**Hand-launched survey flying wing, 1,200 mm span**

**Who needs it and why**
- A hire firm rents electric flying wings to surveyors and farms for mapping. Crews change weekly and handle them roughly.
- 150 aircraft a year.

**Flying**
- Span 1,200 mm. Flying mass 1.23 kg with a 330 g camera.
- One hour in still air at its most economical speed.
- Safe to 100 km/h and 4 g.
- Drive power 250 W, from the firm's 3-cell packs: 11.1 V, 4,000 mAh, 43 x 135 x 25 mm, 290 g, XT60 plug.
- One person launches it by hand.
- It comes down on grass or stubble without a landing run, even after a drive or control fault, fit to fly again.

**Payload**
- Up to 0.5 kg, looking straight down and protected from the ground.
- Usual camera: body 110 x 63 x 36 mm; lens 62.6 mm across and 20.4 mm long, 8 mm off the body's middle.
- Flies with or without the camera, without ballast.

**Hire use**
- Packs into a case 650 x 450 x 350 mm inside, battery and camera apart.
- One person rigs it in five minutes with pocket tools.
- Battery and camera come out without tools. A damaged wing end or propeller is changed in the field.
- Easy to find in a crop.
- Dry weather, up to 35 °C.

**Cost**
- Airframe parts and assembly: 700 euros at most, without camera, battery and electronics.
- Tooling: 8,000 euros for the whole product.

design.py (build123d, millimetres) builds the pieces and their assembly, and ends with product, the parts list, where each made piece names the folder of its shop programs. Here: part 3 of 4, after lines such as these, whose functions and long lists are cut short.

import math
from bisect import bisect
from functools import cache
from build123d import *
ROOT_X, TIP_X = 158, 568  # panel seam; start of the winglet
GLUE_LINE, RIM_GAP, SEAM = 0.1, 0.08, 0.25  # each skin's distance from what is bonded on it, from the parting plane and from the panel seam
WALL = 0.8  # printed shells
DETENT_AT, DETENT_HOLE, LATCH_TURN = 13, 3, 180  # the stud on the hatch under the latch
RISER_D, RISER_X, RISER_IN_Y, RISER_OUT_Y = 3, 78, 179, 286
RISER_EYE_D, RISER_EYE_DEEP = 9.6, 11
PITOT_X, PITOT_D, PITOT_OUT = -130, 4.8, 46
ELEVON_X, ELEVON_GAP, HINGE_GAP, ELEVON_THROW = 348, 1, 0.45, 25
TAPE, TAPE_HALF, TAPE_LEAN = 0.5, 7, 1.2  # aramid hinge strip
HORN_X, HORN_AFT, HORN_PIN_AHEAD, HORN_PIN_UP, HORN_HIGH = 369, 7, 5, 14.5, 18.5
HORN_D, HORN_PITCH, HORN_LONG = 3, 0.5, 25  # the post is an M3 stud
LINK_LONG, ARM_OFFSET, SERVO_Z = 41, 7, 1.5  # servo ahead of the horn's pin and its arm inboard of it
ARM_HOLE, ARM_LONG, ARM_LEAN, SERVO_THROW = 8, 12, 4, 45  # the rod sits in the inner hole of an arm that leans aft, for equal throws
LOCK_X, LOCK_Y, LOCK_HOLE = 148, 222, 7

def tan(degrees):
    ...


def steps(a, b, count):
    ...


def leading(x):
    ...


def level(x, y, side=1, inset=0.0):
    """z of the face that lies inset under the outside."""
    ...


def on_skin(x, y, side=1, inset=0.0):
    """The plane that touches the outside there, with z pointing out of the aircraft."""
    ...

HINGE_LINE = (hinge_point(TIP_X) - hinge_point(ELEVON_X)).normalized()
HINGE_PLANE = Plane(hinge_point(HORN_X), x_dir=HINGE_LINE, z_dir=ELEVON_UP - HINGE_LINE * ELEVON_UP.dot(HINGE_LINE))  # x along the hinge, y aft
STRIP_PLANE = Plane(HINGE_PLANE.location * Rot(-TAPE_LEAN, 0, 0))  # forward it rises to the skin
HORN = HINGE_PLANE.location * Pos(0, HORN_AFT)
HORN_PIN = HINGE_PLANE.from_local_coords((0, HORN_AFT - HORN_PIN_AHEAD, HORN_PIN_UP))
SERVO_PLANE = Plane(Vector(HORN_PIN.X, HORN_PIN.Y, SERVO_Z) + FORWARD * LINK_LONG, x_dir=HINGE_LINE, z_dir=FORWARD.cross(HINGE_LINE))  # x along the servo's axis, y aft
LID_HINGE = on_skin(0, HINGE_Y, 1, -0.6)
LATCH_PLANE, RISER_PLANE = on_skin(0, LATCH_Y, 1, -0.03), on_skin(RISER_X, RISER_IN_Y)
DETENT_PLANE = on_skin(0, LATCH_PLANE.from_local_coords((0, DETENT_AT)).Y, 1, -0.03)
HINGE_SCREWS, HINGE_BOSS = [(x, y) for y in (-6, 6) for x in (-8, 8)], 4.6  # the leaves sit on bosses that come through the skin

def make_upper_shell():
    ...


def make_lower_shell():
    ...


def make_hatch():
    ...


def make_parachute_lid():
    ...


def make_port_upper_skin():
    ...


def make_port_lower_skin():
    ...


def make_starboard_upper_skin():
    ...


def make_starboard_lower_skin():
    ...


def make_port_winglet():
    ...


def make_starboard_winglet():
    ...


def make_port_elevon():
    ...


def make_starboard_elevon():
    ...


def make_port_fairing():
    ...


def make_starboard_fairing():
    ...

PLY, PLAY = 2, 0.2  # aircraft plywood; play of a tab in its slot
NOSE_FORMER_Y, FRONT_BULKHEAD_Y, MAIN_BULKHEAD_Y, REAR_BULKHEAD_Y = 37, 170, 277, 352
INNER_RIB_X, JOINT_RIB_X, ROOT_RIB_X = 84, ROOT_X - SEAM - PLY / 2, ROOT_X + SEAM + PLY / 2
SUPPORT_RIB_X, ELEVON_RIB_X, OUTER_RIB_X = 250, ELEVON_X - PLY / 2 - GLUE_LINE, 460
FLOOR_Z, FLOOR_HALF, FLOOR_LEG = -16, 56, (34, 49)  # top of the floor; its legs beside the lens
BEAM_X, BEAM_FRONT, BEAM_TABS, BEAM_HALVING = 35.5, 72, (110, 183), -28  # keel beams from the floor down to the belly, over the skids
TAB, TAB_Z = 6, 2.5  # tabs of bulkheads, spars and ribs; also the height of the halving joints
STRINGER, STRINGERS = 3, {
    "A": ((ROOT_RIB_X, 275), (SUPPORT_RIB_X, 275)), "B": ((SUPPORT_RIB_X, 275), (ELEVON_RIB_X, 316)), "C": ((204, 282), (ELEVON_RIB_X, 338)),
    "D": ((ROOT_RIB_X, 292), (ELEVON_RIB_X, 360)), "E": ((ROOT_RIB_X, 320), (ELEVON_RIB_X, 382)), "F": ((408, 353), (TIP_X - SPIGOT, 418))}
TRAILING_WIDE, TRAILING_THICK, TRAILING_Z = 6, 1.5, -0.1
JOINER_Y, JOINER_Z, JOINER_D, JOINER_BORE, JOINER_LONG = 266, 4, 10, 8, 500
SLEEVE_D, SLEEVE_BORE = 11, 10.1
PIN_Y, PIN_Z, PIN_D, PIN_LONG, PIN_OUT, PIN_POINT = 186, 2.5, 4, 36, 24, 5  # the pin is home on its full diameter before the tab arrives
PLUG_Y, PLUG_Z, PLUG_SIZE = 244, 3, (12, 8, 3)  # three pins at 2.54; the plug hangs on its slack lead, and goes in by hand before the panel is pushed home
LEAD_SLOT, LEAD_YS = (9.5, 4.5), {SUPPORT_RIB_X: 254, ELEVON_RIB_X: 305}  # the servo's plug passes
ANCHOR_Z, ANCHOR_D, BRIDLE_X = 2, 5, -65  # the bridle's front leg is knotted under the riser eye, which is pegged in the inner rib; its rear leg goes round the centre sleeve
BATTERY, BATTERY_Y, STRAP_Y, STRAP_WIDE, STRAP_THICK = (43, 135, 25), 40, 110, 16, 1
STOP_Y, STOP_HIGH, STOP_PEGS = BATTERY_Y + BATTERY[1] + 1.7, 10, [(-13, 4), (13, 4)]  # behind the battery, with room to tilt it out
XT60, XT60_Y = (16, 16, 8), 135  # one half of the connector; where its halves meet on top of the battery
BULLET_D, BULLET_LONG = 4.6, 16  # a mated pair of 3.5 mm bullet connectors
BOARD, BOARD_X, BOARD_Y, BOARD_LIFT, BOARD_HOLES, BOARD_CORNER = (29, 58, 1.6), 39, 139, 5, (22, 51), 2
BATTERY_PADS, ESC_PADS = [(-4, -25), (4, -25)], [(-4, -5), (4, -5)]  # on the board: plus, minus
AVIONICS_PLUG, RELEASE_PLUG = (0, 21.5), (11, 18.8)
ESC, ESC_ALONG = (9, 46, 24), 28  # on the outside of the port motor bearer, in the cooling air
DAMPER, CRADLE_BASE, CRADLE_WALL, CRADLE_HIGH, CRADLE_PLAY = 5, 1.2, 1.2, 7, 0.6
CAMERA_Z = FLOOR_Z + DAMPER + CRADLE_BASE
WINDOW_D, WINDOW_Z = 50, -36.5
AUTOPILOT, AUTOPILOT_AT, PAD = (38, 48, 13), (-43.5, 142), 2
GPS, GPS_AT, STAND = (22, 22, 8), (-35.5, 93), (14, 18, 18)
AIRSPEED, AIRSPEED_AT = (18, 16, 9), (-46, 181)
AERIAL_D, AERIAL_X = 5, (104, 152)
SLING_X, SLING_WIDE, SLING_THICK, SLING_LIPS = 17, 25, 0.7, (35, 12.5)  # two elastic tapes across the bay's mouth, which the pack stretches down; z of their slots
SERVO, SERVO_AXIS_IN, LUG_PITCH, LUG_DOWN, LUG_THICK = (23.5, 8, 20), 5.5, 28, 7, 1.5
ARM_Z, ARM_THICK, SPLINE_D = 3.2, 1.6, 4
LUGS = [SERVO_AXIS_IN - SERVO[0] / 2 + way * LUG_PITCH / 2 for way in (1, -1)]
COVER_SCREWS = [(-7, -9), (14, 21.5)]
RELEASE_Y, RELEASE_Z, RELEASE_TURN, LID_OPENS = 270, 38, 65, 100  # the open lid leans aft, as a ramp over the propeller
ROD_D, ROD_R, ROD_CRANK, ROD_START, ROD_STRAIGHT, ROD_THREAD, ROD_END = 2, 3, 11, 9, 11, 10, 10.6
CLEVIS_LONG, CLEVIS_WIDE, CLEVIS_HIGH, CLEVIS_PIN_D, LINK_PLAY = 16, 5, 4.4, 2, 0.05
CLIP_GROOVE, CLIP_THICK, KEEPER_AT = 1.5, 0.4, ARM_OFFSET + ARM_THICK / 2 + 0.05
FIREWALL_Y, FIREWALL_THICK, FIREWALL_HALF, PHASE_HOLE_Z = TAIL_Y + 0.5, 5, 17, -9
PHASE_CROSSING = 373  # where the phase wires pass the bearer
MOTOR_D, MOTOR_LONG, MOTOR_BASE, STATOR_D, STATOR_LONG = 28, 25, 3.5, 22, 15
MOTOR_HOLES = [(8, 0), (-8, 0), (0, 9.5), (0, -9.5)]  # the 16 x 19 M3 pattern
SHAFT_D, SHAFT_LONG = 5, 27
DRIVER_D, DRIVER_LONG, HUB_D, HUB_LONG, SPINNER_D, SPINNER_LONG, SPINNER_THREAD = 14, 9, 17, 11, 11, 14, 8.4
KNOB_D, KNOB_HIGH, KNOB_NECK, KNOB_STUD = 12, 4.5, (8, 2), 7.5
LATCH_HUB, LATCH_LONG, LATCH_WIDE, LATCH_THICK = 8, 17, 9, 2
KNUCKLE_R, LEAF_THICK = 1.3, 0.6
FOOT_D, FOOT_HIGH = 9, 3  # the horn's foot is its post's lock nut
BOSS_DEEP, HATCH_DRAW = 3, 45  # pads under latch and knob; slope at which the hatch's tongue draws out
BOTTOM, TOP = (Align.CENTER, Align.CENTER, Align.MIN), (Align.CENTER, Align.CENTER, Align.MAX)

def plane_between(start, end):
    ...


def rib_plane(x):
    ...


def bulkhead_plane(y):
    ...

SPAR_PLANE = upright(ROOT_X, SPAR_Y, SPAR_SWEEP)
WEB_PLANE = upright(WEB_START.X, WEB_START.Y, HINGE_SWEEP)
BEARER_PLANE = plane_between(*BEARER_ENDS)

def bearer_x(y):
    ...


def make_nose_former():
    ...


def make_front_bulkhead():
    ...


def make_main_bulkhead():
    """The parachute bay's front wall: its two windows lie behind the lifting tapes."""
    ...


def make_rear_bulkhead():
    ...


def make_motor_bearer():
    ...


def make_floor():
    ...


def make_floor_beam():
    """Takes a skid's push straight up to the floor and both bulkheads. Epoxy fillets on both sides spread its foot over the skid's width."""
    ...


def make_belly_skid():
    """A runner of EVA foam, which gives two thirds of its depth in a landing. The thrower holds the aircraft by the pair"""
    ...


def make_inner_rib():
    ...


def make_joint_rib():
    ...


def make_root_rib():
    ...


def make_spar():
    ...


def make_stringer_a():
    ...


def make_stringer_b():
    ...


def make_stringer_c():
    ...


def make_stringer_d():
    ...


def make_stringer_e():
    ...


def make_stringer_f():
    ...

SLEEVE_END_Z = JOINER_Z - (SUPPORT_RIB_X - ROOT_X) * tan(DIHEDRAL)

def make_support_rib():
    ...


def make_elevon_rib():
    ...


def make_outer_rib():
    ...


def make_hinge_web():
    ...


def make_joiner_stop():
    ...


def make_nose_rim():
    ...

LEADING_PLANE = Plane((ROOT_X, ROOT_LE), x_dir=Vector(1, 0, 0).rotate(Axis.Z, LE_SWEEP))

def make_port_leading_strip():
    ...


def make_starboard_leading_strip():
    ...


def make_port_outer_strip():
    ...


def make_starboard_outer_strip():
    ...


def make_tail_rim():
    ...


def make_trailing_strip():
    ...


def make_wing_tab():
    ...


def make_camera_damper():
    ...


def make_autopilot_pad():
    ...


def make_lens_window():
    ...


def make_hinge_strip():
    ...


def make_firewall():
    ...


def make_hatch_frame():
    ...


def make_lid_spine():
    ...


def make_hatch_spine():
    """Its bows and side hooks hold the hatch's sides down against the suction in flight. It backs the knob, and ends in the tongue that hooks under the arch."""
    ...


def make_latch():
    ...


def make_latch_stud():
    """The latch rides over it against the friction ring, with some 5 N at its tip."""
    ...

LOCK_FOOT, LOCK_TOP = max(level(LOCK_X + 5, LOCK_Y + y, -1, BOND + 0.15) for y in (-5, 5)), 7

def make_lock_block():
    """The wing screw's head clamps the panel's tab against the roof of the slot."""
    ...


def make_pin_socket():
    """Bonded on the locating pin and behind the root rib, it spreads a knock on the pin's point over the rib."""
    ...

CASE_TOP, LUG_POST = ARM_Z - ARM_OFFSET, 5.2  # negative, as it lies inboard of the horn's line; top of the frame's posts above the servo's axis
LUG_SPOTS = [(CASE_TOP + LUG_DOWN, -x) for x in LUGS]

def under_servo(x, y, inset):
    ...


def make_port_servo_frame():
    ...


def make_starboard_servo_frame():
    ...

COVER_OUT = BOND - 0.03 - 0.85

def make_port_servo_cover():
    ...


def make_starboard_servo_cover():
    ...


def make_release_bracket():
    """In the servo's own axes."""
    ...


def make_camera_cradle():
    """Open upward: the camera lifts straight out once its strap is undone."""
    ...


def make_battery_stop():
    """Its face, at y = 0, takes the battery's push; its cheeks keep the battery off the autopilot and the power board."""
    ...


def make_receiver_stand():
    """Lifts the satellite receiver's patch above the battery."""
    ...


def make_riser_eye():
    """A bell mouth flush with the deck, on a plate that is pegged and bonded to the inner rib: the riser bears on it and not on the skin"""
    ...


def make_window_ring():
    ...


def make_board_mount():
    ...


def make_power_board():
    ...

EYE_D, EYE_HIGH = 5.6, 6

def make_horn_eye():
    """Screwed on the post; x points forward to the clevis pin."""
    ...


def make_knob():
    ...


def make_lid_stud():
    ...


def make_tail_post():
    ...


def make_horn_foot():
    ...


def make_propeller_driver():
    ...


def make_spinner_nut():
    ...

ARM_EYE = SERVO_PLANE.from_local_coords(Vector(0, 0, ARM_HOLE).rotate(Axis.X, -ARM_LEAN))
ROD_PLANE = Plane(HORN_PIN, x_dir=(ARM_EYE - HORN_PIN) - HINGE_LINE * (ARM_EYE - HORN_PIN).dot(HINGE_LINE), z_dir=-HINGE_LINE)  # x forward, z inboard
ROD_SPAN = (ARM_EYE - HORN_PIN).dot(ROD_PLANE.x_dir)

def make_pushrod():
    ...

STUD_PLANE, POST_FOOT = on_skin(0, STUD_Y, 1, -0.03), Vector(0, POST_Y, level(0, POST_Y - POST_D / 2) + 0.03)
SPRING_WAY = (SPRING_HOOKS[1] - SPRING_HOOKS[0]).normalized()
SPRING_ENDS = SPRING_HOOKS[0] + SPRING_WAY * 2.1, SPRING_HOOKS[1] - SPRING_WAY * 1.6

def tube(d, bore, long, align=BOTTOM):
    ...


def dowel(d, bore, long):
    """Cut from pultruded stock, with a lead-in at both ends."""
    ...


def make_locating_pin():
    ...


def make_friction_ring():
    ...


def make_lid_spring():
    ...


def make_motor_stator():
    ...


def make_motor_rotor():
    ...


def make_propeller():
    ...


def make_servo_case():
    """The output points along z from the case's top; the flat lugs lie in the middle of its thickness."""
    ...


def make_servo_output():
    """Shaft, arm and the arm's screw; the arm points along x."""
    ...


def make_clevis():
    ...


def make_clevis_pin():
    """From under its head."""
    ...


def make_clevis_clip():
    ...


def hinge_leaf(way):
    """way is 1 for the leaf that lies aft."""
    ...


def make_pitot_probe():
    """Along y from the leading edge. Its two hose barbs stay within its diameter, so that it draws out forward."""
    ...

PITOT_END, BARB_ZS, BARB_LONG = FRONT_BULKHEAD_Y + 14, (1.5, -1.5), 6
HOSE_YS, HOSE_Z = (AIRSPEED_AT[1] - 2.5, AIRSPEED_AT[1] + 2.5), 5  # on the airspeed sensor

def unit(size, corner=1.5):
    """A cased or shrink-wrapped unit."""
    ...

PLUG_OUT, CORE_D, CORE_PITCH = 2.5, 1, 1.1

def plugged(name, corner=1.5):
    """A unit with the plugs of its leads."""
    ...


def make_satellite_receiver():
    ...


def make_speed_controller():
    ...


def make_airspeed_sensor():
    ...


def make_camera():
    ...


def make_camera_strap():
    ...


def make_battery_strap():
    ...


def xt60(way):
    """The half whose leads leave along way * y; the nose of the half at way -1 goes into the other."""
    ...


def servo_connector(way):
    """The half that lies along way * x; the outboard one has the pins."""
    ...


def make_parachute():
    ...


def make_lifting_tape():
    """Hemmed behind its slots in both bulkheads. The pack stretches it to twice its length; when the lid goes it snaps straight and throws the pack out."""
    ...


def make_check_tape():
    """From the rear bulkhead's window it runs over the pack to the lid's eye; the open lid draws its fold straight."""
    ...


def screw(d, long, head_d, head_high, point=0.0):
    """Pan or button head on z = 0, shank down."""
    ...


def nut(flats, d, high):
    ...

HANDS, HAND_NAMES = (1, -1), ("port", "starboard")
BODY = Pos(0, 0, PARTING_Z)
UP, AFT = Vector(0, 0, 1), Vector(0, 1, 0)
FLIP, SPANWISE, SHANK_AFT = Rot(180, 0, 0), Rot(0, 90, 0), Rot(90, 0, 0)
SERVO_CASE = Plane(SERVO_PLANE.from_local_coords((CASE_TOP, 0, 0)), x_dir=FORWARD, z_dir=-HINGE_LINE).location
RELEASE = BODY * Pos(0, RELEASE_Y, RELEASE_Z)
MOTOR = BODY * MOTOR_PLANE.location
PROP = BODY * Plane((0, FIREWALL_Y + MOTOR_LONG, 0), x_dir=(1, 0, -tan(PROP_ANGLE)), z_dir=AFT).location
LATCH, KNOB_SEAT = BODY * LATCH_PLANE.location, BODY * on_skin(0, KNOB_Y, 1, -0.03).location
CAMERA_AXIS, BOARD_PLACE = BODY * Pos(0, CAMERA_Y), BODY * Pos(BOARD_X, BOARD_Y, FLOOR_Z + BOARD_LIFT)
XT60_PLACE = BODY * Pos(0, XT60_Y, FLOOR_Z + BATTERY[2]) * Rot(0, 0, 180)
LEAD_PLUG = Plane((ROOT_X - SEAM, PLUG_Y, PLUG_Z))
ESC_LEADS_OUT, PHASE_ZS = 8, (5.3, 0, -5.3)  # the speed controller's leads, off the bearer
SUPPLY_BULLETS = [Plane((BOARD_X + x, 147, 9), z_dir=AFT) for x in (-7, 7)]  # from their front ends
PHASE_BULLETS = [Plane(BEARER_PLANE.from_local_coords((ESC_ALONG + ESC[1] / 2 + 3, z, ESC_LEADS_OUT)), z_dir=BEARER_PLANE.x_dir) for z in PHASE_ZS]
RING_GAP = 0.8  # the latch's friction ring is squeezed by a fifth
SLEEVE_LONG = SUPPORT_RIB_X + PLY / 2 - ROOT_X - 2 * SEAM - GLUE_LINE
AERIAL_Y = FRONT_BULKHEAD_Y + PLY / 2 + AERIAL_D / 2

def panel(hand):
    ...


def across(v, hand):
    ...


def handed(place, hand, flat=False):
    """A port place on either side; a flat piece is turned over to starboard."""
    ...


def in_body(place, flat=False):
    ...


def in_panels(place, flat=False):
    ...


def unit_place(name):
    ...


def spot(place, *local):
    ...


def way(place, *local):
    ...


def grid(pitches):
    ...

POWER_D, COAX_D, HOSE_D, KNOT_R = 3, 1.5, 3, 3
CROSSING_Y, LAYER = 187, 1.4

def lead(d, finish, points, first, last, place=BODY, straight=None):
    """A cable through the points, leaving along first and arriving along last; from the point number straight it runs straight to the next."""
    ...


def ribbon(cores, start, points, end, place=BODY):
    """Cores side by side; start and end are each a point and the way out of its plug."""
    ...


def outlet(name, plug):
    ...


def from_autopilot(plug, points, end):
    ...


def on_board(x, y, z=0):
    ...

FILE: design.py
def power_leads():
    top, leads = FLOOR_Z + BATTERY[2], []
    plug_z, through = top + XT60[2] / 2, lambda bullet: [bullet.origin, bullet.origin + bullet.z_dir * BULLET_LONG]
    on_controller = lambda end, z: BEARER_PLANE.from_local_coords((ESC_ALONG + end * ESC[1] / 2, z, ESC_LEADS_OUT))
    for k, finish, battery_pad, esc_pad, bullet in zip((-1, 1), ("red silicone", "black silicone"), BATTERY_PADS, ESC_PADS, SUPPLY_BULLETS):
        x, z = -3.6 * k, -5 - 1.6 * k
        leads += [
            lead(POWER_D, finish, [(x, BATTERY_Y + BATTERY[1] - 3, top), (x, XT60_Y + XT60[1], plug_z)], (0, -1, 0.8), -AFT),
            lead(POWER_D, finish, [(x, XT60_Y - XT60[1], plug_z), (8 - 2 * k, 100 - 3 * k, plug_z + 1), (27 + 2 * k, 97 - 3 * k, plug_z - 2), on_board(*battery_pad)], -AFT, (0, 0.5, -1)),
            lead(POWER_D, finish, [on_board(*esc_pad), *through(bullet), (47 + 4 * k, 179 - k, 9), (61 + k, 199, 4 - 2 * k), (66, 228, z), (66, 262, z), on_controller(-1, z)],
                 UP, BEARER_PLANE.x_dir, straight=1)]
    for turn, finish, z, bullet in zip((90, 210, 330), ("red silicone", "yellow silicone", "black silicone"), PHASE_ZS, PHASE_BULLETS):
        stacked = [(x, y, drop + z * 0.6) for x, y, drop in ((37, 363, 0), (bearer_x(PHASE_CROSSING), PHASE_CROSSING, 0), (8, 371, -7), (-5, 377, -10), (-6, 390, -10))]  # slack to draw the bullets out
        x, rise = 1.8 * math.cos(math.radians(turn)), 1.8 * math.sin(math.radians(turn))
        bundled = [(x, y, PHASE_HOLE_Z + rise) for y in (FIREWALL_Y - 11, FIREWALL_Y + 0.5)]
        leads.append(lead(POWER_D, finish, [on_controller(1, z), *through(bullet), *stacked, *bundled], BEARER_PLANE.x_dir, AFT, straight=1))
    return leads


def signal_leads():
    """The leads to port cross behind the battery's stop, in layers, and all run aft beside the camera: none lies over battery or camera."""
    in_servo = lambda x, y: SERVO_PLANE.from_local_coords((x, y, 0))
    aft_to = lambda plug, x, y, layer: [outlet("autopilot", plug)[0] + Vector(0, 4, 5.5 + LAYER * layer), (x, y, 7 + LAYER * layer)]
    to_port = lambda plug, layer: [*aft_to(plug, -33.5, 172, layer), *[(x, y, z + LAYER * layer) for x, y, z in ((-29, 183, 2), (-18, CROSSING_Y - 0.5, -3.5), (-8, CROSSING_Y, -4), (20, CROSSING_Y, -4))]]
    to_root = [(69, 203, -1), (74, 228, 2), (INNER_RIB_X, 237, 3), (100, 226, 3), (116, 224, 3), (128, 240, 3)]
    slack = [(178, 245), (185, 254), (194, 252), (194, 240), (197, 230), (206, 231), (208, 243), (214, 252), (230, 252)]  # lets the panel stand 50 off while it is plugged
    to_servo = [*[(x, y, TAB_Z) for x, y in slack], *[(x, y, TAB_Z) for x, y in LEAD_YS.items()],
                *[in_servo(x, y) for x, y in ((-1, -21), (16, -20), (23, -13), (22, -1))]]
    to_release = lambda z: [(51, 200, z - 10), (52, 235, z), (50, 256, z), (40, 263, z), (18, 264, z)]
    at_plug = lambda hand, out: (across(LEAD_PLUG.from_local_coords((out * PLUG_SIZE[0], 0)), hand), across(LEAD_PLUG.x_dir * out, hand))
    at_release = lambda z: ((SERVO_AXIS_IN, RELEASE_Y, z), (1, 0, 0))
    release_z = RELEASE_Z - SERVO[2] + 3
    leads = [
        *from_autopilot("power", [*to_port("power", 0), (34, 182, -2), (BOARD_X, 171, 2), on_board(0, AVIONICS_PLUG[1] + 3.5, 11)], (on_board(*AVIONICS_PLUG, 6), UP)),
        *from_autopilot("port", [*to_port("port", 1), (52, 189, -2.6), *to_root], at_plug(1, -1)),
        *from_autopilot("throttle", [*to_port("throttle", 2), (46, 188, -1), (55, 198, 2), (58, 230, 9), (64, 262, 12.5), (62, 275, 9)], "speed controller"),
        *from_autopilot("radio", [*to_port("radio", 3), (45, 188, 1), (53, 198, 6), (56, 230, 14), (63, 262, 17), (62, 270, 17)], "telemetry radio"),
        *from_autopilot("release", [*to_port("release", 4), (43, 189, 3), *to_release(release_z + CORE_PITCH)], at_release(release_z + CORE_PITCH)),
        *ribbon(2, (on_board(*RELEASE_PLUG, 6), UP), [on_board(RELEASE_PLUG[0] + 1, RELEASE_PLUG[1] + 4, 11), (52, 174, 3), *to_release(release_z)], at_release(release_z)),
        *from_autopilot("airspeed", [(-44.5, 162, 12), (-43, 170, 19), (-44, 178, 11)], "airspeed sensor"),
        *from_autopilot("starboard", [*aft_to("starboard", -52, 169, 0), (-60, 184, 5), *[across(Vector(p), -1) for p in to_root]], at_plug(-1, -1)),
        *from_autopilot("receiver", [*aft_to("receiver", -52, 169, 1), (-60, 183, 9), (-68, 198, 9), (-69, 240, 15), (-65, 259, 19), (-50, 261, 20)], "control receiver"),
        *from_autopilot("shutter", [*aft_to("shutter", -51, 166, 3), (-47, 181, 17)], "camera"),
        *from_autopilot("satellites", [(-47, 124, 13), (-43, 122, 22), (-37, 118, 17), (-35.5, 113, 9)], "satellite receiver"),
        lead(COAX_D, "black plastic", [outlet("telemetry radio", "aerial")[0], (64, 268, 24), (68, 250, 20), (72, 222, 10), (INNER_RIB_X, 203, 4), (93, 183, TAB_Z), (AERIAL_X[0], AERIAL_Y, TAB_Z)],
             (1, 0, 0), (1, 0, 0))]
    for hand in HANDS:
        rigged = lambda p: (BODY.inverse() * panel(hand) * Pos(across(Vector(p), hand))).position
        leads += ribbon(3, at_plug(hand, 1), [rigged(p) for p in to_servo], (rigged(in_servo(CASE_TOP + SERVO[2], 5)), across(HINGE_LINE, hand)))
    return leads


def hoses_and_bridle():
    laid = lambda x, y: on_skin(x, y, 1, -RISER_D / 2 - 0.2).origin
    in_eye = lambda depth, aft=0: RISER_PLANE.from_local_coords((0, aft, -depth))
    riser = [(46.5, 289, 27), (60, 287, 25.5), (RISER_X - 9.5, RISER_OUT_Y, level(RISER_X - 9.5, RISER_OUT_Y) - 1), laid(RISER_X - 3, RISER_OUT_Y - 3),
             *[laid(RISER_X, y) for y in steps(RISER_OUT_Y - 14, RISER_IN_Y + 12, 3)], in_eye(-1.6, 4.3), in_eye(-0.5, 1.4), in_eye(2.2, 0.3), in_eye(RISER_EYE_DEEP),
             *[in_eye(RISER_EYE_DEEP + 1.6 + KNOT_R * (1 - math.cos(a)), KNOT_R * math.sin(a)) + RISER_PLANE.x_dir * (a - 1) * -0.6 for a in steps(1.2, 6.8, 5)]]  # the stopper knot
    turn, notch_z = SLEEVE_D / 2 + RISER_D / 2 + 0.2, level(BRIDLE_X, MAIN_BULKHEAD_Y) - 5
    rear_leg = [(-46.5, 289, 27), (BRIDLE_X + 5, 286, notch_z + 0.5), (BRIDLE_X, MAIN_BULKHEAD_Y + 2, notch_z), (BRIDLE_X, MAIN_BULKHEAD_Y - 4, notch_z - 2),
                *[(BRIDLE_X, JOINER_Y - turn * math.sin(a), JOINER_Z + turn * math.cos(a)) for a in steps(math.pi / 3, 5 * math.pi / 3, 6)], (BRIDLE_X, JOINER_Y + 1, JOINER_Z + 13)]
    barb_x = AIRSPEED_AT[0] - AIRSPEED[0] / 2 - PLUG_OUT
    hoses = [[(PITOT_X, PITOT_END + BARB_LONG, z), (PITOT_X + 7, 203, z), (-106, 208, z + 1), (-INNER_RIB_X, 201, z + 1.5), (-73, y + 8, z - 5), (barb_x, y, FLOOR_Z + HOSE_Z)] for y, z in zip(HOSE_YS, BARB_ZS)]
    return [
        *[lead(HOSE_D, "clear silicone", hose, AFT, (1, 0, 0)) for hose in hoses],
        lead(RISER_D, "white fabric", riser, (1, 0, 0), AFT), lead(RISER_D, "white fabric", rear_leg, (-1, 0, 0), (0, -0.5, 1))]


# ---- Words of the parts list
ORANGE = "#f79a28 paint"


def made(material, finish, *names, **more):
    return {name: {"folder": name.lower().replace(" ", "_"), "material": material, "finish": finish, **more} for name in names}


def bought(what, material, finish, grams, **more):
    return {"bought": what, "material": material, "finish": finish, "grams": grams, **more}


def thread(male, d, pitch, start, end, **more):
    return {"male": male, "d": d, "pitch": pitch, "from": list(start), "to": list(end), **more}


def horn_thread(hand):
    return thread(False, HORN_D, HORN_PITCH, *[across((HORN * Pos(0, 0, z)).position, hand) for z in (WALL + TAPE / 2, HORN_HIGH - HORN_LONG - 0.5)])


def copies(name, *numbers):
    return [f"{name}-{n}" for n in numbers or (1,)]


def ones(*names):
    return [f"{name}-1" for name in names]


def glued(base, *others):
    return [[base, other, "glue"] for other in others]


def put(names, source, travel):
    return {"put": [names] if isinstance(names, str) else names, "from": list(Vector(source).normalized()), "travel": travel}

def wing(n):
    """Bodies, joins, joints and steps of assembly of the panel number n."""
    hand, name = HANDS[n - 1], HAND_NAMES[n - 1]
    own, shared = lambda piece: f"{name.capitalize()} {piece}-1", lambda piece: f"{piece}-{n}"
    at, along = lambda p: spot(panel(hand), across(p, hand)), lambda v: way(panel(hand), across(Vector(v), hand))
    upper, lower, spar = own("upper skin"), own("lower skin"), shared("Spar")
    ribs = [shared(rib) for rib in ("Support rib", "Elevon rib", "Outer rib")]
    stringers = [shared(f"Stringer {letter}") for letter in STRINGERS]
    strips = [own("leading strip"), own("outer strip"), shared("Trailing strip")]
    inside = [spar, shared("Root rib"), *ribs, *stringers, *strips, own("winglet")]
    axis, out, up = [hand * c for c in along(HINGE_LINE)], along((1, 0, 0)), along(UP)
    servo, cover_screws = [shared("Servo case"), shared("Servo output")], copies("Cover screw", 2 * n - 1, 2 * n)
    return {
        "bodies": {
            f"{name} arm": [shared("Servo output")],
            f"{name} rod": [shared(piece) for piece in ("Pushrod", "Clevis", "Clevis nut", "Clevis pin", "Clevis clip", "Rod keeper")],
            f"{name} elevon": [own("elevon"), shared("Horn post"), shared("Horn foot"), shared("Horn eye")]},
        "joins": [
            *glued(lower, *inside, shared("Hinge web"), own("servo frame")), *glued(upper, *inside, lower, shared("Hinge strip")),
            [upper, own("fairing"), "glue"],  # on adhesive film: it peels off to reach the rod's keeper
            *glued(spar, shared("Root rib"), *ribs), *glued(shared("Hinge strip"), shared("Hinge web"), own("elevon")),
            *glued(shared("Root rib"), *[shared(piece) for piece in ("Panel sleeve", "Locating pin", "Pin socket", "Wing tab")]), *glued(shared("Pin socket"), shared("Locating pin")),
            *glued(ribs[0], shared("Panel sleeve"), shared("Joiner stop")),
            [shared("Horn eye"), shared("Horn post"), "glue"],  # its thread is locked with adhesive
            [shared("Clevis clip"), shared("Clevis pin"), "clamp"], [shared("Rod keeper"), shared("Pushrod"), "clamp"],
            [shared("Servo socket"), shared("Joint rib"), "glue"],  # bedded in silicone: it draws out on its lead to be changed
            [shared("Servo plug"), shared("Servo socket"), "press"]],  # plugged together
        "joints": [
            {"name": f"{name} servo", "type": "hinge", "on": "airframe", "moves": f"{name} arm", "at": at(SERVO_CASE.position), "axis": axis, "range": [-SERVO_THROW, SERVO_THROW]},
            {"name": f"{name} rod", "type": "hinge", "on": f"{name} arm", "moves": f"{name} rod", "at": at(ARM_EYE - HINGE_LINE * ARM_OFFSET), "axis": axis},
            {"name": f"{name} elevon", "type": "hinge", "on": "airframe", "moves": f"{name} elevon", "at": at(HINGE_PLANE.origin), "axis": axis,
             "range": [-ELEVON_THROW, ELEVON_THROW], "flexes": shared("Hinge strip")}],
        "loop": {"between": [f"{name} rod", f"{name} elevon"], "at": at(HORN_PIN), "axis": axis},
        "drive": {"joint": f"{name} servo", "by": servo, **SERVO_RATING},
        "steps": [
            {"group": f"{name} root", "steps": [{"put": [shared("Root rib")]}, put(shared("Wing tab"), (hand, 0, 0), 22)]},
            {"group": f"{name} frame", "steps": [
                {"put": [spar]}, *[put(rib, along(AFT), 20) for rib in ribs], put(f"@{name} root", along(-SPAR_PLANE.x_dir), 20),
                put(shared("Panel sleeve"), (-hand, 0, 0), 110), put(shared("Joiner stop"), out, 10), put(shared("Locating pin"), (-hand, 0, 0), 40),
                put(shared("Pin socket"), (hand, 0, 0), 12)]},
            {"group": f"{name} elevon", "steps": [{"put": [own("elevon")]}, put(shared("Hinge strip"), along(-STRIP_PLANE.y_dir), 20)]},
            {"group": f"{name} link", "steps": [{"put": [shared("Pushrod")]}, *[put(shared(piece), along(-ROD_PLANE.x_dir), 15) for piece in ("Clevis nut", "Clevis")]]},
            {"group": f"{name} panel", "steps": [
                {"put": [lower]}, put(own("servo frame"), up, 30), put(f"@{name} frame", up, 40), put(stringers, up, 30),
                *[put(piece, up, 30) for piece in (*strips, shared("Hinge web"))], put(f"@{name} elevon", up, 30), put(own("winglet"), up, 30), put(upper, up, 40),
                put(servo, along(-SERVO_PLANE.z_dir), 35), put(copies("Servo screw", 2 * n - 1, 2 * n), along(-SERVO_PLANE.z_dir), 20),
                put(own("servo cover"), along(-UP), 15), *[put(s, along(under_servo(*p, 0).z_dir), 15) for s, p in zip(cover_screws, COVER_SCREWS)],
                *[put(shared(piece), along(HINGE_PLANE.z_dir), 30) for piece in ("Horn post", "Horn foot", "Horn eye")],
                {"put": [f"@{name} link"], "turn": {"at": at(ARM_EYE), "axis": axis, "angle": 80}, "path": [along(HINGE_LINE * (ROD_END - ARM_OFFSET + ARM_THICK / 2 + 0.2)), along(UP * 20)]},
                put(shared("Rod keeper"), along(-HINGE_LINE), ROD_END - KEEPER_AT + 0.1),
                put(shared("Clevis pin"), along(HINGE_LINE), 10), put(shared("Clevis clip"), along(-ROD_PLANE.x_dir), 5), put(own("fairing"), up, 30)]},
            put(shared("Servo socket"), (hand, 0, 0), 20), put(shared("Servo plug"), (hand, 0, 0), 10),
            put(f"@{name} panel", (hand, 0, 0), 120), put(shared("Wing screw"), -UP, 30)]}


SERVO_RATING = {"rated": 0.18, "peak": 0.35, "speed": 500, "brake": False}

if __name__ == "__main__":
    servo_case, servo_output, sleeve = make_servo_case(), make_servo_output(), tube(SLEEVE_D, SLEEVE_BORE, SLEEVE_LONG)
    short_screw, long_screw = screw(2, 5, 3.8, 1.66, 1.6), screw(2, 6, 3.8, 1.66, 1.6)
    button_screw, insert = screw(3, 8, 5.7, 1.65), tube(4, 3, 4, TOP)
    inner_rib, joint_rib, root_rib, support_rib, elevon_rib, outer_rib = make_inner_rib(), make_joint_rib(), make_root_rib(), make_support_rib(), make_elevon_rib(), make_outer_rib()
    spar, hinge_web, hinge_strip, joiner_stop = make_spar(), make_hinge_web(), make_hinge_strip(), make_joiner_stop()
    port_edge, starboard_edge = in_panels(LEADING_PLANE, True)
    wing_tab, lock_block, damper, pin, plug, socket = make_wing_tab(), make_lock_block(), make_camera_damper(), make_locating_pin(), servo_connector(1), servo_connector(-1)
    pushrod, clevis, clevis_nut, clevis_pin, clevis_clip, keeper = make_pushrod(), make_clevis(), nut(4, ROD_D, 1.6), make_clevis_pin(), make_clevis_clip(), tube(4, ROD_D, 1)
    horn_post, horn_foot, horn_eye = tube(HORN_D, 0, HORN_LONG, TOP), make_horn_foot(), make_horn_eye()
    floor_beam, skid, bearer, tail_rim, trailing_edge = make_floor_beam(), make_belly_skid(), make_motor_bearer(), make_tail_rim(), make_trailing_strip()
    stringers = make_stringer_a(), make_stringer_b(), make_stringer_c(), make_stringer_d(), make_stringer_e(), make_stringer_f()
    stringer_places = [in_panels(plane_between(*ends), True) for ends in STRINGERS.values()]
    lifting_tape, bullet, pin_socket = make_lifting_tape(), tube(BULLET_D, POWER_D, BULLET_LONG), make_pin_socket()
    assembly = Compound(children=[
        BODY * make_lower_shell(),  # Lower shell-1
        BODY * make_upper_shell(),  # Upper shell-1
        BODY * make_hatch(),  # Hatch-1
        BODY * make_parachute_lid(),  # Parachute lid-1
        panel(1) * make_port_upper_skin(),  # Port upper skin-1
        panel(1) * make_port_lower_skin(),  # Port lower skin-1
        panel(1) * make_port_winglet(),  # Port winglet-1
        panel(1) * make_port_elevon(),  # Port elevon-1
        panel(1) * make_port_fairing(),  # Port fairing-1
        panel(1) * make_port_servo_frame(),  # Port servo frame-1
        panel(1) * make_port_servo_cover(),  # Port servo cover-1
        panel(-1) * make_starboard_upper_skin(),  # Starboard upper skin-1
        panel(-1) * make_starboard_lower_skin(),  # Starboard lower skin-1
        panel(-1) * make_starboard_winglet(),  # Starboard winglet-1
        panel(-1) * make_starboard_elevon(),  # Starboard elevon-1
        panel(-1) * make_starboard_fairing(),  # Starboard fairing-1
        panel(-1) * make_starboard_servo_frame(),  # Starboard servo frame-1
        panel(-1) * make_starboard_servo_cover(),  # Starboard servo cover-1
        BODY * bulkhead_plane(NOSE_FORMER_Y).location * make_nose_former(),  # Nose former-1
        BODY * bulkhead_plane(FRONT_BULKHEAD_Y).location * make_front_bulkhead(),  # Front bulkhead-1
        BODY * bulkhead_plane(MAIN_BULKHEAD_Y).location * make_main_bulkhead(),  # Main bulkhead-1
        BODY * bulkhead_plane(REAR_BULKHEAD_Y).location * make_rear_bulkhead(),  # Rear bulkhead-1
        BODY * bulkhead_plane(FIREWALL_Y).location * make_firewall(),  # Firewall-1
        BODY * Pos(0, 0, FLOOR_Z - PLY / 2) * make_floor(),  # Floor-1
        *[place * floor_beam for place in in_body(rib_plane(BEAM_X), True)],  # Floor beam
        *[place * bearer for place in in_body(BEARER_PLANE, True)],  # Motor bearer
        *[place * tail_rim for place in in_body(Plane.XY.offset(TRAILING_Z), True)],  # Tail rim
        BODY * make_nose_rim(),  # Nose rim-1
        BODY * make_hatch_frame(),  # Hatch frame-1
        BODY * make_riser_eye(),  # Riser eye-1
        *[place * skid for place in in_body(rib_plane(BEAM_X), True)],  # Belly skid
        BODY * make_window_ring(),  # Window ring-1
        CAMERA_AXIS * Pos(0, 0, WINDOW_Z + 0.5) * make_lens_window(),  # Lens window-1
        *[place * inner_rib for place in in_body(rib_plane(INNER_RIB_X), True)],  # Inner rib
        *[place * joint_rib for place in in_body(rib_plane(JOINT_RIB_X), True)],  # Joint rib
        BODY * Pos(SEAM - ROOT_X, JOINER_Y, JOINER_Z) * SPANWISE * tube(SLEEVE_D, SLEEVE_BORE, 2 * (ROOT_X - SEAM)),  # Centre sleeve-1
        BODY * Pos(-JOINER_LONG / 2, JOINER_Y, JOINER_Z) * SPANWISE * dowel(JOINER_D, JOINER_BORE, JOINER_LONG),  # Joiner-1
        *[place * lock_block for place in in_body(Pos(LOCK_X, LOCK_Y))],  # Lock block
        *[place * insert for place in in_body(Pos(LOCK_X, LOCK_Y, LOCK_TOP))],  # Lock insert
        *[place * button_screw for place in in_body(Pos(LOCK_X, LOCK_Y, -PLY / 2) * FLIP)],  # Wing screw
        *[place * socket for place in in_body(LEAD_PLUG)],  # Servo socket
        *[place * plug for place in in_body(LEAD_PLUG)],  # Servo plug
        *[place * wing_tab for place in in_body(Pos(LOCK_X, LOCK_Y))],  # Wing tab
        *[place * pin for place in in_body(Pos(ROOT_X - PIN_OUT, PIN_Y, PIN_Z) * SPANWISE)],  # Locating pin
        *[place * pin_socket for place in in_body(Pos(ROOT_RIB_X + PLY / 2 + GLUE_LINE, PIN_Y, PIN_Z) * SPANWISE)],  # Pin socket
        *[place * sleeve for place in in_body(Pos(ROOT_X + SEAM + GLUE_LINE, JOINER_Y, JOINER_Z) * SPANWISE)],  # Panel sleeve
        *[place * root_rib for place in in_panels(rib_plane(ROOT_RIB_X), True)],  # Root rib
        *[place * support_rib for place in in_panels(rib_plane(SUPPORT_RIB_X), True)],  # Support rib
        *[place * elevon_rib for place in in_panels(rib_plane(ELEVON_RIB_X), True)],  # Elevon rib
        *[place * outer_rib for place in in_panels(rib_plane(OUTER_RIB_X), True)],  # Outer rib
        *[place * joiner_stop for place in in_panels(rib_plane(SUPPORT_RIB_X + PLY).location * Pos(JOINER_Y, SLEEVE_END_Z))],  # Joiner stop
        *[place * spar for place in in_panels(SPAR_PLANE, True)],  # Spar
        *[place * hinge_web for place in in_panels(WEB_PLANE, True)],  # Hinge web
        port_edge * make_port_leading_strip(),  # Port leading strip-1
        port_edge * make_port_outer_strip(),  # Port outer strip-1
        starboard_edge * make_starboard_leading_strip(),  # Starboard leading strip-1
        starboard_edge * make_starboard_outer_strip(),  # Starboard outer strip-1
        *[place * trailing_edge for place in in_panels(Plane.XY.offset(TRAILING_Z), True)],  # Trailing strip
        *[place * stringers[0] for place in stringer_places[0]],  # Stringer A
        *[place * stringers[1] for place in stringer_places[1]],  # Stringer B
        *[place * stringers[2] for place in stringer_places[2]],  # Stringer C
        *[place * stringers[3] for place in stringer_places[3]],  # Stringer D
        *[place * stringers[4] for place in stringer_places[4]],  # Stringer E
        *[place * stringers[5] for place in stringer_places[5]],  # Stringer F
        *[place * hinge_strip for place in in_panels(STRIP_PLANE, True)],  # Hinge strip
        *[place * servo_case for place in [*in_panels(SERVO_CASE), RELEASE]],  # Servo case
        *[place * Rot(0, 0, turn) * servo_output for place, turn in zip([*in_panels(SERVO_CASE), RELEASE], (90 + ARM_LEAN, -90 - ARM_LEAN, 90))],  # Servo output
        *[panel(hand) * handed(SERVO_PLANE.location * Pos(x, y, -LUG_THICK / 2) * FLIP, hand) * long_screw for hand in HANDS for x, y in LUG_SPOTS],  # Servo screw
        *[panel(hand) * handed(under_servo(x, y, COVER_OUT), hand) * short_screw for hand in HANDS for x, y in COVER_SCREWS],  # Cover screw
        *[place * pushrod for place in in_panels(ROD_PLANE)],  # Pushrod
        *[place * clevis for place in in_panels(ROD_PLANE)],  # Clevis
        *[place * clevis_nut for place in in_panels(ROD_PLANE.location * Pos(CLEVIS_LONG, 0, 0) * SPANWISE)],  # Clevis nut
        *[place * clevis_pin for place in in_panels(ROD_PLANE.offset(-CLEVIS_WIDE / 2))],  # Clevis pin
        *[place * clevis_clip for place in in_panels(ROD_PLANE.offset(CLEVIS_WIDE / 2 + 0.07))],  # Clevis clip
        *[place * keeper for place in in_panels(ROD_PLANE.location * Pos(ROD_SPAN, 0, KEEPER_AT))],  # Rod keeper
        *[place * horn_post for place in in_panels(HORN * Pos(0, 0, HORN_HIGH))],  # Horn post
        *[place * horn_foot for place in in_panels(HORN * Pos(0, 0, WALL + TAPE / 2))],  # Horn foot
        *[place * horn_eye for place in in_panels(HORN * Pos(0, 0, HORN_PIN_UP) * Rot(0, 0, -90))],  # Horn eye
        MOTOR * make_motor_stator(),  # Motor stator-1
        MOTOR * make_motor_rotor(),  # Motor rotor-1
        *[MOTOR * Pos(x, y, -FIREWALL_THICK) * FLIP * button_screw for x, y in MOTOR_HOLES],  # Motor screw
        PROP * make_propeller_driver(),  # Propeller driver-1
        PROP * Pos(0, 0, DRIVER_LONG) * make_propeller(),  # Propeller-1
        PROP * Pos(0, 0, DRIVER_LONG + HUB_LONG) * make_spinner_nut(),  # Spinner nut-1
        BODY * make_hatch_spine(),  # Hatch spine-1
        KNOB_SEAT * make_knob(),  # Knob-1
        KNOB_SEAT * Pos(0, 0, -BOSS_DEEP - 0.03) * FLIP * nut(5.5, 3, 4),  # Knob nut-1
        BODY * DETENT_PLANE.location * make_latch_stud(),  # Latch stud-1
        LATCH * make_latch(),  # Latch-1
        LATCH * Pos(0, 0, LATCH_THICK + RING_GAP / 2) * make_friction_ring(),  # Friction ring-1
        LATCH * Pos(0, 0, LATCH_THICK + RING_GAP) * screw(3, 10, 5.6, 2.4),  # Latch screw-1
        LATCH * Pos(0, 0, -BOSS_DEEP - 0.03) * FLIP * nut(5.5, 3, 4),  # Latch nut-1
        BODY * make_lid_spine(),  # Lid spine-1
        BODY * LID_HINGE.location * hinge_leaf(1),  # Deck leaf-1
        BODY * LID_HINGE.location * hinge_leaf(-1),  # Lid leaf-1
        *[BODY * LID_HINGE.location * Pos(x, y, LEAF_THICK) * long_screw for x, y in HINGE_SCREWS],  # Hinge screw
        BODY * STUD_PLANE.location * make_lid_stud(),  # Lid stud-1
        BODY * Pos(POST_FOOT) * make_tail_post(),  # Tail post-1
        BODY * Plane(SPRING_ENDS[0], z_dir=SPRING_WAY).location * make_lid_spring(),  # Lid spring-1
        RELEASE * make_release_bracket(),  # Release bracket-1
        *[RELEASE * Pos(x, -LUG_THICK / 2, -LUG_DOWN) * SHANK_AFT * long_screw for x in LUGS],  # Release screw
        BODY * make_parachute(),  # Parachute-1
        *[place * lifting_tape for place in (BODY * Pos(hand * SLING_X, 0, 0) for hand in HANDS)],  # Lifting tape
        BODY * make_check_tape(),  # Check tape-1
        BODY * Pos(0, BATTERY_Y + BATTERY[1] / 2, FLOOR_Z) * unit(BATTERY, 3),  # Battery-1
        BODY * Pos(0, STRAP_Y, FLOOR_Z) * make_battery_strap(),  # Battery strap-1
        BODY * Pos(0, STOP_Y, FLOOR_Z) * make_battery_stop(),  # Battery stop-1
        XT60_PLACE * xt60(1),  # Power plug-1
        XT60_PLACE * xt60(-1),  # Battery plug-1
        *[BODY * plane.location * bullet for plane in (*SUPPLY_BULLETS, *PHASE_BULLETS)],  # Bullet connector
        BOARD_PLACE * Pos(0, 0, -BOARD_LIFT) * make_board_mount(),  # Board mount-1
        BOARD_PLACE * make_power_board(),  # Power board-1
        *[BOARD_PLACE * corner * Pos(0, 0, BOARD[2]) * long_screw for corner in grid(BOARD_HOLES)],  # Board screw
        unit_place("speed controller") * make_speed_controller(),  # Speed controller-1
        *[CAMERA_AXIS * Pos(0, 0, FLOOR_Z + DAMPER / 2) * Rot(0, 0, turn) * damper for turn in (0, 180)],  # Camera damper
        CAMERA_AXIS * Pos(0, 0, FLOOR_Z + DAMPER) * make_camera_cradle(),  # Camera cradle-1
        unit_place("camera") * make_camera(),  # Camera-1
        unit_place("camera") * make_camera_strap(),  # Camera strap-1
        BODY * Pos(*GPS_AT, FLOOR_Z) * make_receiver_stand(),  # Receiver stand-1
        BODY * Pos(*AUTOPILOT_AT, FLOOR_Z + PAD / 2) * make_autopilot_pad(),  # Autopilot pad-1
        unit_place("autopilot") * plugged("autopilot", 3),  # Autopilot-1
        unit_place("satellite receiver") * make_satellite_receiver(),  # Satellite receiver-1
        unit_place("telemetry radio") * plugged("telemetry radio"),  # Telemetry radio-1
        unit_place("control receiver") * plugged("control receiver"),  # Control receiver-1
        unit_place("airspeed sensor") * make_airspeed_sensor(),  # Airspeed sensor-1
        BODY * Pos(AERIAL_X[0], AERIAL_Y, TAB_Z) * SPANWISE * tube(AERIAL_D, 0, AERIAL_X[1] - AERIAL_X[0]),  # Aerial-1
        BODY * Pos(PITOT_X, leading(PITOT_X), 0) * make_pitot_probe(),  # Pitot probe-1
    ])

    motor, servo = "brushless outrunner motor 2215, 1100 rpm/V, 11.1 V 250 W, left-hand M5 shaft", "wing servo 8 mm, metal gears, 5 V 0.35 N m"
    hinge, both = "butt hinge 24 x 19, stainless", lambda *pieces: [f"{name.capitalize()} {piece}" for piece in pieces for name in HAND_NAMES]
    port, starboard = wing(1), wing(2)
    frames = [*ones("Nose former", "Front bulkhead", "Main bulkhead", "Nose rim", "Firewall"), *[copy for name in ("Inner rib", "Joint rib", "Motor bearer", "Tail rim") for copy in copies(name, 1, 2)]]
    deck, latch_up = BODY * LID_HINGE.location, way(LATCH, UP)
    product = {
        "name": "Survey flying wing, 1,200 mm span",
        "yearly": 150,
        "pieces": {
            **made("ABS", ORANGE, "Lower shell", "Upper shell", "Hatch", "Parachute lid", *both("upper skin", "lower skin")),
            **made("PA12", ORANGE, *both("winglet", "fairing", "servo cover"), "Riser eye"),
            **made("PA12", ORANGE, "Port elevon", threads=[horn_thread(1)]),
            **made("PA12", ORANGE, "Starboard elevon", threads=[horn_thread(-1)]),
            **made("PA12", "white plastic", *both("servo frame", "leading strip", "outer strip"), "Hatch frame", "Hatch spine", "Lid spine", "Latch", "Latch stud", "Lock block", "Release bracket",
                   "Camera cradle", "Window ring", "Board mount", "Battery stop", "Receiver stand", "Nose rim", "Pin socket"),
            **made("PA12", "white plastic", "Horn eye", threads=[thread(False, HORN_D, HORN_PITCH, (0, 0, EYE_HIGH / 2), (0, 0, -EYE_HIGH / 2))]),
            **made("plywood", "birch", "Nose former", "Front bulkhead", "Main bulkhead", "Rear bulkhead", "Floor", "Floor beam", "Motor bearer", "Tail rim", "Inner rib", "Joint rib", "Root rib",
                   "Support rib", "Elevon rib", "Outer rib", "Joiner stop", "Spar", "Hinge web", "Trailing strip", "Wing tab"),
            **made("phenolic laminate", "white paint", "Firewall"),
            **made("foam", "dark grey foam", "Camera damper", "Autopilot pad", "Belly skid"),
            **made("foam", "white foam", *[f"Stringer {letter}" for letter in STRINGERS]),
            **made("acrylic", "clear", "Lens window"),
            **made("fabric", "#f79a28 fabric", "Hinge strip"),  # woven aramid
            **made("aluminium 6061-T6", "aluminium", "Propeller driver", "Lid stud"),
            **made("aluminium 6061-T6", "aluminium", "Knob", threads=[thread(True, 3, 0.5, (0, 0, -1.2), (0, 0, -KNOB_STUD))]),
            **made("aluminium 6061-T6", "aluminium", "Horn foot", threads=[thread(False, HORN_D, HORN_PITCH, (0, 0, FOOT_HIGH), (0, 0, 0))]),
            **made("aluminium 6061-T6", "aluminium", "Spinner nut", threads=[thread(False, SHAFT_D, 0.8, (0, 0, 0), (0, 0, SPINNER_THREAD), left=True)]),
            **made("brass C360", "brass", "Tail post"),
            **made("stainless steel 304", "stainless steel", "Pushrod", threads=[thread(True, ROD_D, 0.4, (ROD_START, 0, 0), (ROD_START + ROD_THREAD, 0, 0))]),  # hard-drawn wire
            **made("stainless steel 304", "stainless steel", "Lid spring"),
            **made("FR4", "green", "Power board"),
            "Centre sleeve": bought("glass-fibre sleeve 11 x 10.1 x 315.5", "glass fibre", "pale green plastic", 8),
            "Panel sleeve": bought("glass-fibre sleeve 11 x 10.1 x 92.4", "glass fibre", "pale green plastic", 2.4),
            "Joiner": bought("carbon tube 10 x 8 x 500", "carbon fibre", "black plastic", 21),
            "Locating pin": bought("carbon rod 4 x 36, one end pointed", "carbon fibre", "black plastic", 0.65),
            "Motor stator": bought(motor, "aluminium", "black anodised aluminium", 32, threads=[thread(False, 3, 0.5, (x, y, 0), (x, y, MOTOR_BASE)) for x, y in MOTOR_HOLES]),
            "Motor rotor": bought(motor, "steel", "black paint", 28,
                                  threads=[thread(True, SHAFT_D, 0.8, (0, 0, MOTOR_LONG + SHAFT_LONG), (0, 0, MOTOR_LONG + SHAFT_LONG - 12), left=True)]),
            "Propeller": bought("propeller 9 x 6 inch, 5 mm bore", "PA6-GF30", "#7d8fa6 plastic", 14),
            "Speed controller": bought("brushless speed controller 30 A, 3 cells, with brake and a 5 V 3 A servo supply", "plastic", "blue plastic", 24),
            "Servo case": bought(servo, "plastic", "black plastic", 8),
            "Servo output": bought(servo, "plastic", "black plastic", 1),
            "Clevis": bought("nylon clevis M2", "PA6", "black plastic", 0.3, threads=[thread(False, ROD_D, 0.4, (CLEVIS_LONG, 0, 0), (ROD_START - 1.5, 0, 0))]),
            "Clevis nut": {"bought": "ISO4032 M2"},
            "Clevis pin": bought("headed clevis pin 2 x 6.5, grooved for a clip", "stainless steel", "stainless steel", 0.2),
            "Clevis clip": {"bought": "DIN6799 1.5"},
            "Rod keeper": bought("push-on retaining clip for 2 mm rod", "spring steel", "blackened steel", 0.1),
            "Horn post": {"bought": "ROD M3x25", "finish": "blackened steel"},  # grade 10.9
            "Servo plug": bought("servo plug, 3 pins at 2.54 mm, 3 A", "plastic", "black plastic", 0.4),
            "Servo socket": bought("servo socket, 3 pins at 2.54 mm, 3 A", "plastic", "black plastic", 0.4),
            "Deck leaf": bought(hinge, "stainless steel", "stainless steel", 1.4),
            "Lid leaf": bought(hinge, "stainless steel", "stainless steel", 1.1),
            "Parachute": bought("ripstop parachute 1.2 m with pilot chute, packed in its deployment bag", "fabric", "red fabric", 60),
            "Lifting tape": bought("soft elastic tape 25 x 0.7, 2.5 N at twice its length", "fabric", "white fabric", 0.8, flexible=True),
            "Check tape": bought("nylon tape 8 x 0.5", "fabric", "white fabric", 0.4, flexible=True),
            "Bullet connector": bought("bullet connector pair 3.5 mm, 40 A, sleeved", "plastic", "black plastic", 1.2),
            "Battery": bought("lithium polymer battery, 3 cells 11.1 V 4000 mAh, with thermistor and protection that trips at 120 A", "plastic", "blue plastic", 290),
            "Battery strap": bought("hook-and-loop strap 16 mm", "fabric", "black fabric", 2, flexible=True),
            "Power plug": bought("XT60 connector, male, 60 A", "PA6", "yellow plastic", 3.5),
            "Battery plug": bought("XT60 connector, female, 60 A", "PA6", "yellow plastic", 3.5),
            "Camera": bought("compact mirrorless camera with 20 mm pancake lens", "plastic", "black plastic", 330),
            "Camera strap": bought("hook-and-loop strap 16 mm", "fabric", "black fabric", 2, flexible=True),
            "Autopilot": bought("autopilot 5 V with gyros, accelerometers and barometer", "plastic", "dark grey plastic", 16),
            "Satellite receiver": bought("satellite receiver with patch antenna and compass, 5 V", "plastic", "black plastic", 8),
            "Telemetry radio": bought("telemetry radio 900 MHz, 5 V", "plastic", "black plastic", 6),
            "Control receiver": bought("control receiver 2.4 GHz, 5 V", "plastic", "black plastic", 2),
            "Airspeed sensor": bought("differential pressure sensor, 5 V", "plastic", "dark grey plastic", 3),
            "Aerial": bought("stub aerial 900 MHz", "plastic", "black plastic", 2),
            "Pitot probe": bought("pitot-static probe 4.8 mm", "aluminium", "#8a94a4 anodised aluminium", 3),
            "Lock insert": {"bought": "INSERT M3x4"},
            "Wing screw": {"bought": "ISO7380 M3x8"},
            "Motor screw": {"bought": "ISO7380 M3x8"},
            "Latch screw": {"bought": "ISO7045 M3x10"},
            "Friction ring": {"bought": "ORING 3x1"},
            "Latch nut": {"bought": "ISO10511 M3"},
            "Knob nut": {"bought": "ISO10511 M3"},
            "Cover screw": {"bought": "TAPPING 2x5"},
            **{name: {"bought": "TAPPING 2x6"} for name in ("Servo screw", "Hinge screw", "Release screw", "Board screw")}},
        "bodies": {
            "airframe": ones("Lower shell"),
            "propeller": ones("Motor rotor", "Propeller driver", "Propeller", "Spinner nut"),
            **port["bodies"], **starboard["bodies"],
            "latch": ones("Latch"),
            "hatch": ones("Hatch", "Hatch spine", "Latch stud", "Knob", "Knob nut"),
            "release arm": copies("Servo output", 3),
            "lid": [*ones("Parachute lid", "Lid spine", "Lid leaf", "Lid stud"), *copies("Hinge screw", 1, 2)]},
        "joins": [
            *glued("Lower shell-1", *frames, *ones("Upper shell", "Rear bulkhead", "Window ring"), *copies("Floor beam", 1, 2), *copies("Belly skid", 1, 2)),
            *glued("Upper shell-1", *frames, "Hatch frame-1"), *glued("Riser eye-1", *ones("Inner rib", "Front bulkhead")),
            *glued("Hatch frame-1", *ones("Main bulkhead", "Rear bulkhead", "Tail post", "Latch nut")),
            *glued("Floor-1", *ones("Nose former", "Front bulkhead", "Main bulkhead", "Board mount", "Battery stop", "Receiver stand"), *copies("Camera damper", 1, 2)),
            *[join for beam in copies("Floor beam", 1, 2) for join in glued(beam, *ones("Floor", "Front bulkhead", "Main bulkhead"))],
            *[join for bearer in copies("Motor bearer", 1, 2) for join in glued(bearer, *ones("Main bulkhead", "Rear bulkhead", "Firewall"))],
            *glued("Rear bulkhead-1", *copies("Inner rib", 1, 2)),
            # The tapes are threaded through their slots and hemmed behind them
            *glued("Main bulkhead-1", *copies("Lifting tape", 1, 2)), *glued("Rear bulkhead-1", *copies("Lifting tape", 1, 2), "Check tape-1"), ["Check tape-1", "Lid spine-1", "glue"],
            *[join for rib in [*copies("Inner rib", 1, 2), *copies("Joint rib", 1, 2)] for join in glued(rib, *ones("Front bulkhead", "Main bulkhead", "Centre sleeve"))],
            *[[f"Joint rib-{n}", f"Lock block-{n}", "glue"] for n in (1, 2)],
            *[[f"Lock insert-{n}", f"Lock block-{n}", "press"] for n in (1, 2)],  # knurled and melted in
            *glued("Front bulkhead-1", *ones("Pitot probe", "Aerial")),  # the probe is bedded in silicone, and twists out to be changed
            *glued("Camera cradle-1", *copies("Camera damper", 1, 2)),
            # The electronic units sit on foam tape, and peel off to be changed
            *glued("Floor-1", *ones("Autopilot pad", "Airspeed sensor")), *glued("Autopilot pad-1", "Autopilot-1"), *glued("Receiver stand-1", "Satellite receiver-1"),
            *glued("Main bulkhead-1", *ones("Control receiver", "Telemetry radio")), *glued("Motor bearer-1", "Speed controller-1"),
            *glued("Lid spine-1", *ones("Parachute lid", "Lid stud")),
            ["Lens window-1", "Window ring-1", "glue"], ["Release bracket-1", "Main bulkhead-1", "glue"], *glued("Hatch-1", *ones("Hatch spine", "Latch stud")),
            ["Battery strap-1", "Battery-1", "tie"], ["Battery strap-1", "Floor-1", "glue"],  # the straps are only threaded through their slots
            ["Camera strap-1", "Camera-1", "tie"], ["Camera strap-1", "Camera cradle-1", "glue"],
            ["Battery plug-1", "Power plug-1", "press"], ["Power plug-1", "Battery-1", "rests"],  # plugged together, and kept there by their stiff leads
            *[["Parachute-1", tape, "rests"] for tape in copies("Lifting tape", 1, 2)],
            # Thread-locking compound goes on the motor's screws and the horns' posts and feet; the wing screws have a nylon patch, and each clevis has a jam nut.
            *port["joins"], *starboard["joins"]],

        "joints": [
            {"name": "propeller", "type": "hinge", "on": "airframe", "moves": "propeller", "at": spot(PROP, 0, 0, 0), "axis": [0, -1, 0]},
            *port["joints"], *starboard["joints"],
            {"name": "latch", "type": "hinge", "on": "airframe", "moves": "latch", "at": spot(LATCH, 0, 0, 0), "axis": latch_up, "range": [0, LATCH_TURN], "holds_by": ones("Latch", "Latch stud")},
            {"name": "hatch", "type": "slide", "on": "airframe", "moves": "hatch", "at": spot(KNOB_SEAT, 0, 0, 0), "axis": list(Vector(0, -1, tan(HATCH_DRAW)).normalized()),
             "range": [0, 80], "loose": True, "after": {"latch": LATCH_TURN}},  # it is lifted by the knob and drawn forward off its tongue and side hooks
            {"name": "release", "type": "hinge", "on": "airframe", "moves": "release arm", "at": spot(RELEASE, 0, 0, 0), "axis": [0, 0, 1], "range": [0, RELEASE_TURN]},
            {"name": "lid", "type": "hinge", "on": "airframe", "moves": "lid", "at": spot(deck, 0, 0, KNUCKLE_R), "axis": [-1, 0, 0], "range": [0, LID_OPENS],
             "after": {"release": RELEASE_TURN}, "holds_by": ["Servo output-3", "Lid spine-1"]}],  # the arm only bars the catch; the spring opens the lid, and the tape checks it
        "stops": [{"joint": "lid", "at": 0, "between": ones("Parachute lid", "Hatch frame")},
                  *[{"joint": "latch", "at": end, "between": ones("Latch", "Hatch frame")} for end in (0, LATCH_TURN)]],
        "slings": [["Check tape-1", "airframe", "lid"]],
        "loops": [port["loop"], starboard["loop"]],
        "springs": [{"copy": "Lid spring-1", "from": ["lid", spot(BODY, SPRING_ENDS[0])], "to": ["airframe", spot(BODY, SPRING_ENDS[1])]}],
        "drives": [
            {"joint": "propeller", "by": ones("Motor stator", "Motor rotor"), "rated": 0.2, "peak": 0.26, "speed": 60000, "brake": False},
            port["drive"], starboard["drive"],
            {"joint": "release", "by": ["Servo case-3", "Servo output-3"], **SERVO_RATING}],
        "tools": [{"on": "Camera cradle-1", "at": spot(CAMERA_AXIS, 0, 0, CAMERA_Z), "payload_kg": 0.5}],
        "balances": True,
        # Balance point 240 behind the nose with the camera and 244 without, neutral point 256. The clevises are set to 6 deg up for cruise.
        # Launch: it is thrown by its two skids, and the autopilot starts the motor once it has left the hand.
        # 11.1 V, 23 A: battery, XT60 pair (the isolator), shunts and two 15 A fuses side by side on the power board, 30 A speed controller, in 14 AWG; three phases to the sensorless motor.
        # 5 V, 3 A for the elevons: the speed controller's servo supply, by the throttle lead to the autopilot's servo rail; two stalled servos take 2.4 A.
        # 5 V, 3 A for autopilot and parachute: step-down converter on the power board, behind its own 3 A fuse ahead of the main fuses. The six-core lead feeds the autopilot,
        # which also reads volts and amperes on it, 0.7 A with its receivers; a two-core lead feeds the release servo, 1.2 A stalled. No fault of motor or elevon takes this rail down.
        # The autopilot's outputs drive the speed controller, both elevon servos (through the plugs at the seams), the release servo and the camera's shutter.
        # Its inputs: satellite receiver, telemetry radio with its aerial, control receiver, airspeed sensor on two hoses from the probe.
        # Stop: the stop command cuts the motor, the controller brakes the propeller, and a second later the release servo frees the lid.
        "cables": [*power_leads(), *signal_leads(), *hoses_and_bridle()],
        "order": [
            *[{"group": f"lock {n}", "steps": [{"put": [f"Lock block-{n}"]}, put(f"Lock insert-{n}", UP, 10)]} for n in (1, 2)],
            {"group": "drive", "steps": [{"put": ["Firewall-1"]}, put(ones("Motor stator", "Motor rotor"), AFT, 20), put(copies("Motor screw", 1, 2, 3, 4), -AFT, 15)]},
            {"group": "frame", "steps": [
                {"put": ["Main bulkhead-1"]}, put("Floor-1", -AFT, 20), put("Front bulkhead-1", -UP, 70), put("Nose former-1", -AFT, 20), put(copies("Floor beam", 1, 2), -UP, 30),
                put(copies("Inner rib", 1, 2), -UP, 60), put("Centre sleeve-1", (1, 0, 0), 330), put("Riser eye-1", (-1, 0, 0), 10),
                *[step for n, hand in enumerate(HANDS, 1) for step in (
                    put(f"Joint rib-{n}", (hand, 0, 0), 20), put(f"@lock {n}", UP, 40), put(f"Motor bearer-{n}", across(BEARER_PLANE.x_dir, hand), 10))],
                put("Rear bulkhead-1", UP, 50), put("@drive", AFT, 15), put("Aerial-1", UP, 30), put("Speed controller-1", UP, 60), put(ones("Telemetry radio", "Control receiver"), UP, 60),
                put([*ones("Board mount", "Battery stop", "Receiver stand", "Autopilot pad", "Airspeed sensor"), *copies("Camera damper", 1, 2)], UP, 60),
                put(ones("Power board", "Satellite receiver", "Autopilot", "Camera cradle"), UP, 60), put(copies("Board screw", 1, 2, 3, 4), UP, 60)]},
            {"group": "deck", "steps": [
                {"put": ["Upper shell-1"]}, put("Hatch frame-1", -UP, 70), put("Tail post-1", UP, 20), put("Latch nut-1", way(LATCH, -UP), 12)]},
            {"group": "lid", "steps": [
                {"put": ["Parachute lid-1"]}, put("Lid spine-1", way(deck, -UP), 40), put("Lid stud-1", STUD_PLANE.z_dir, 15),
                put(ones("Lid leaf", "Deck leaf"), way(deck, UP), 15), put(copies("Hinge screw", 1, 2), way(deck, UP), 15)]},
            {"group": "release", "steps": [{"put": ["Release bracket-1"]}, put(["Servo case-3", "Servo output-3"], -AFT, 15), put(copies("Release screw", 1, 2), -AFT, 15)]},
            {"group": "hatch", "steps": [
                {"put": ["Hatch-1"]}, put("Hatch spine-1", -UP, 60), put("Latch stud-1", DETENT_PLANE.z_dir, 10),
                put("Knob-1", way(KNOB_SEAT, UP), 15), put("Knob nut-1", way(KNOB_SEAT, -UP), 12)]},
            {"put": ["Lower shell-1"]}, put(copies("Belly skid", 1, 2), -UP, 15), put("Window ring-1", UP, 70), put("Lens window-1", UP, 70),
            put(["Nose rim-1", *copies("Tail rim", 1, 2)], UP, 70), put("@frame", UP, 80), put(copies("Bullet connector", 1, 2, 3, 4, 5), UP, 60), put("@deck", UP, 80),
            put("Pitot probe-1", -AFT, 60), {"put": copies("Lifting tape", 1, 2), "in_place": "threaded"},
            put("Parachute-1", UP, 90), put("@lid", way(deck, UP), 40), put(copies("Hinge screw", 3, 4), way(deck, UP), 15),
            {"put": ["Check tape-1"], "in_place": "threaded"}, {"put": ["@release"], "path": [[0, -40, 0], [0, 0, 60]]}, put("Lid spring-1", UP, 30),
            put("Joiner-1", (1, 0, 0), 420), *port["steps"], *starboard["steps"],
            {"put": ["Battery-1"], "turn": {"at": spot(BODY, 0, BATTERY_Y, FLOOR_Z + BATTERY[2]), "axis": [1, 0, 0], "angle": 22}, "path": [[0, 35, 35 * tan(22)], [0, 0, 70]]},
            {"put": ["Battery strap-1"], "in_place": "threaded"}, put("Power plug-1", UP, 60), {"put": ["Battery plug-1"], "path": [[0, 7.5, 0], [0, 0, 60]]},
            put("Camera-1", UP, 100), {"put": ["Camera strap-1"], "in_place": "threaded"},
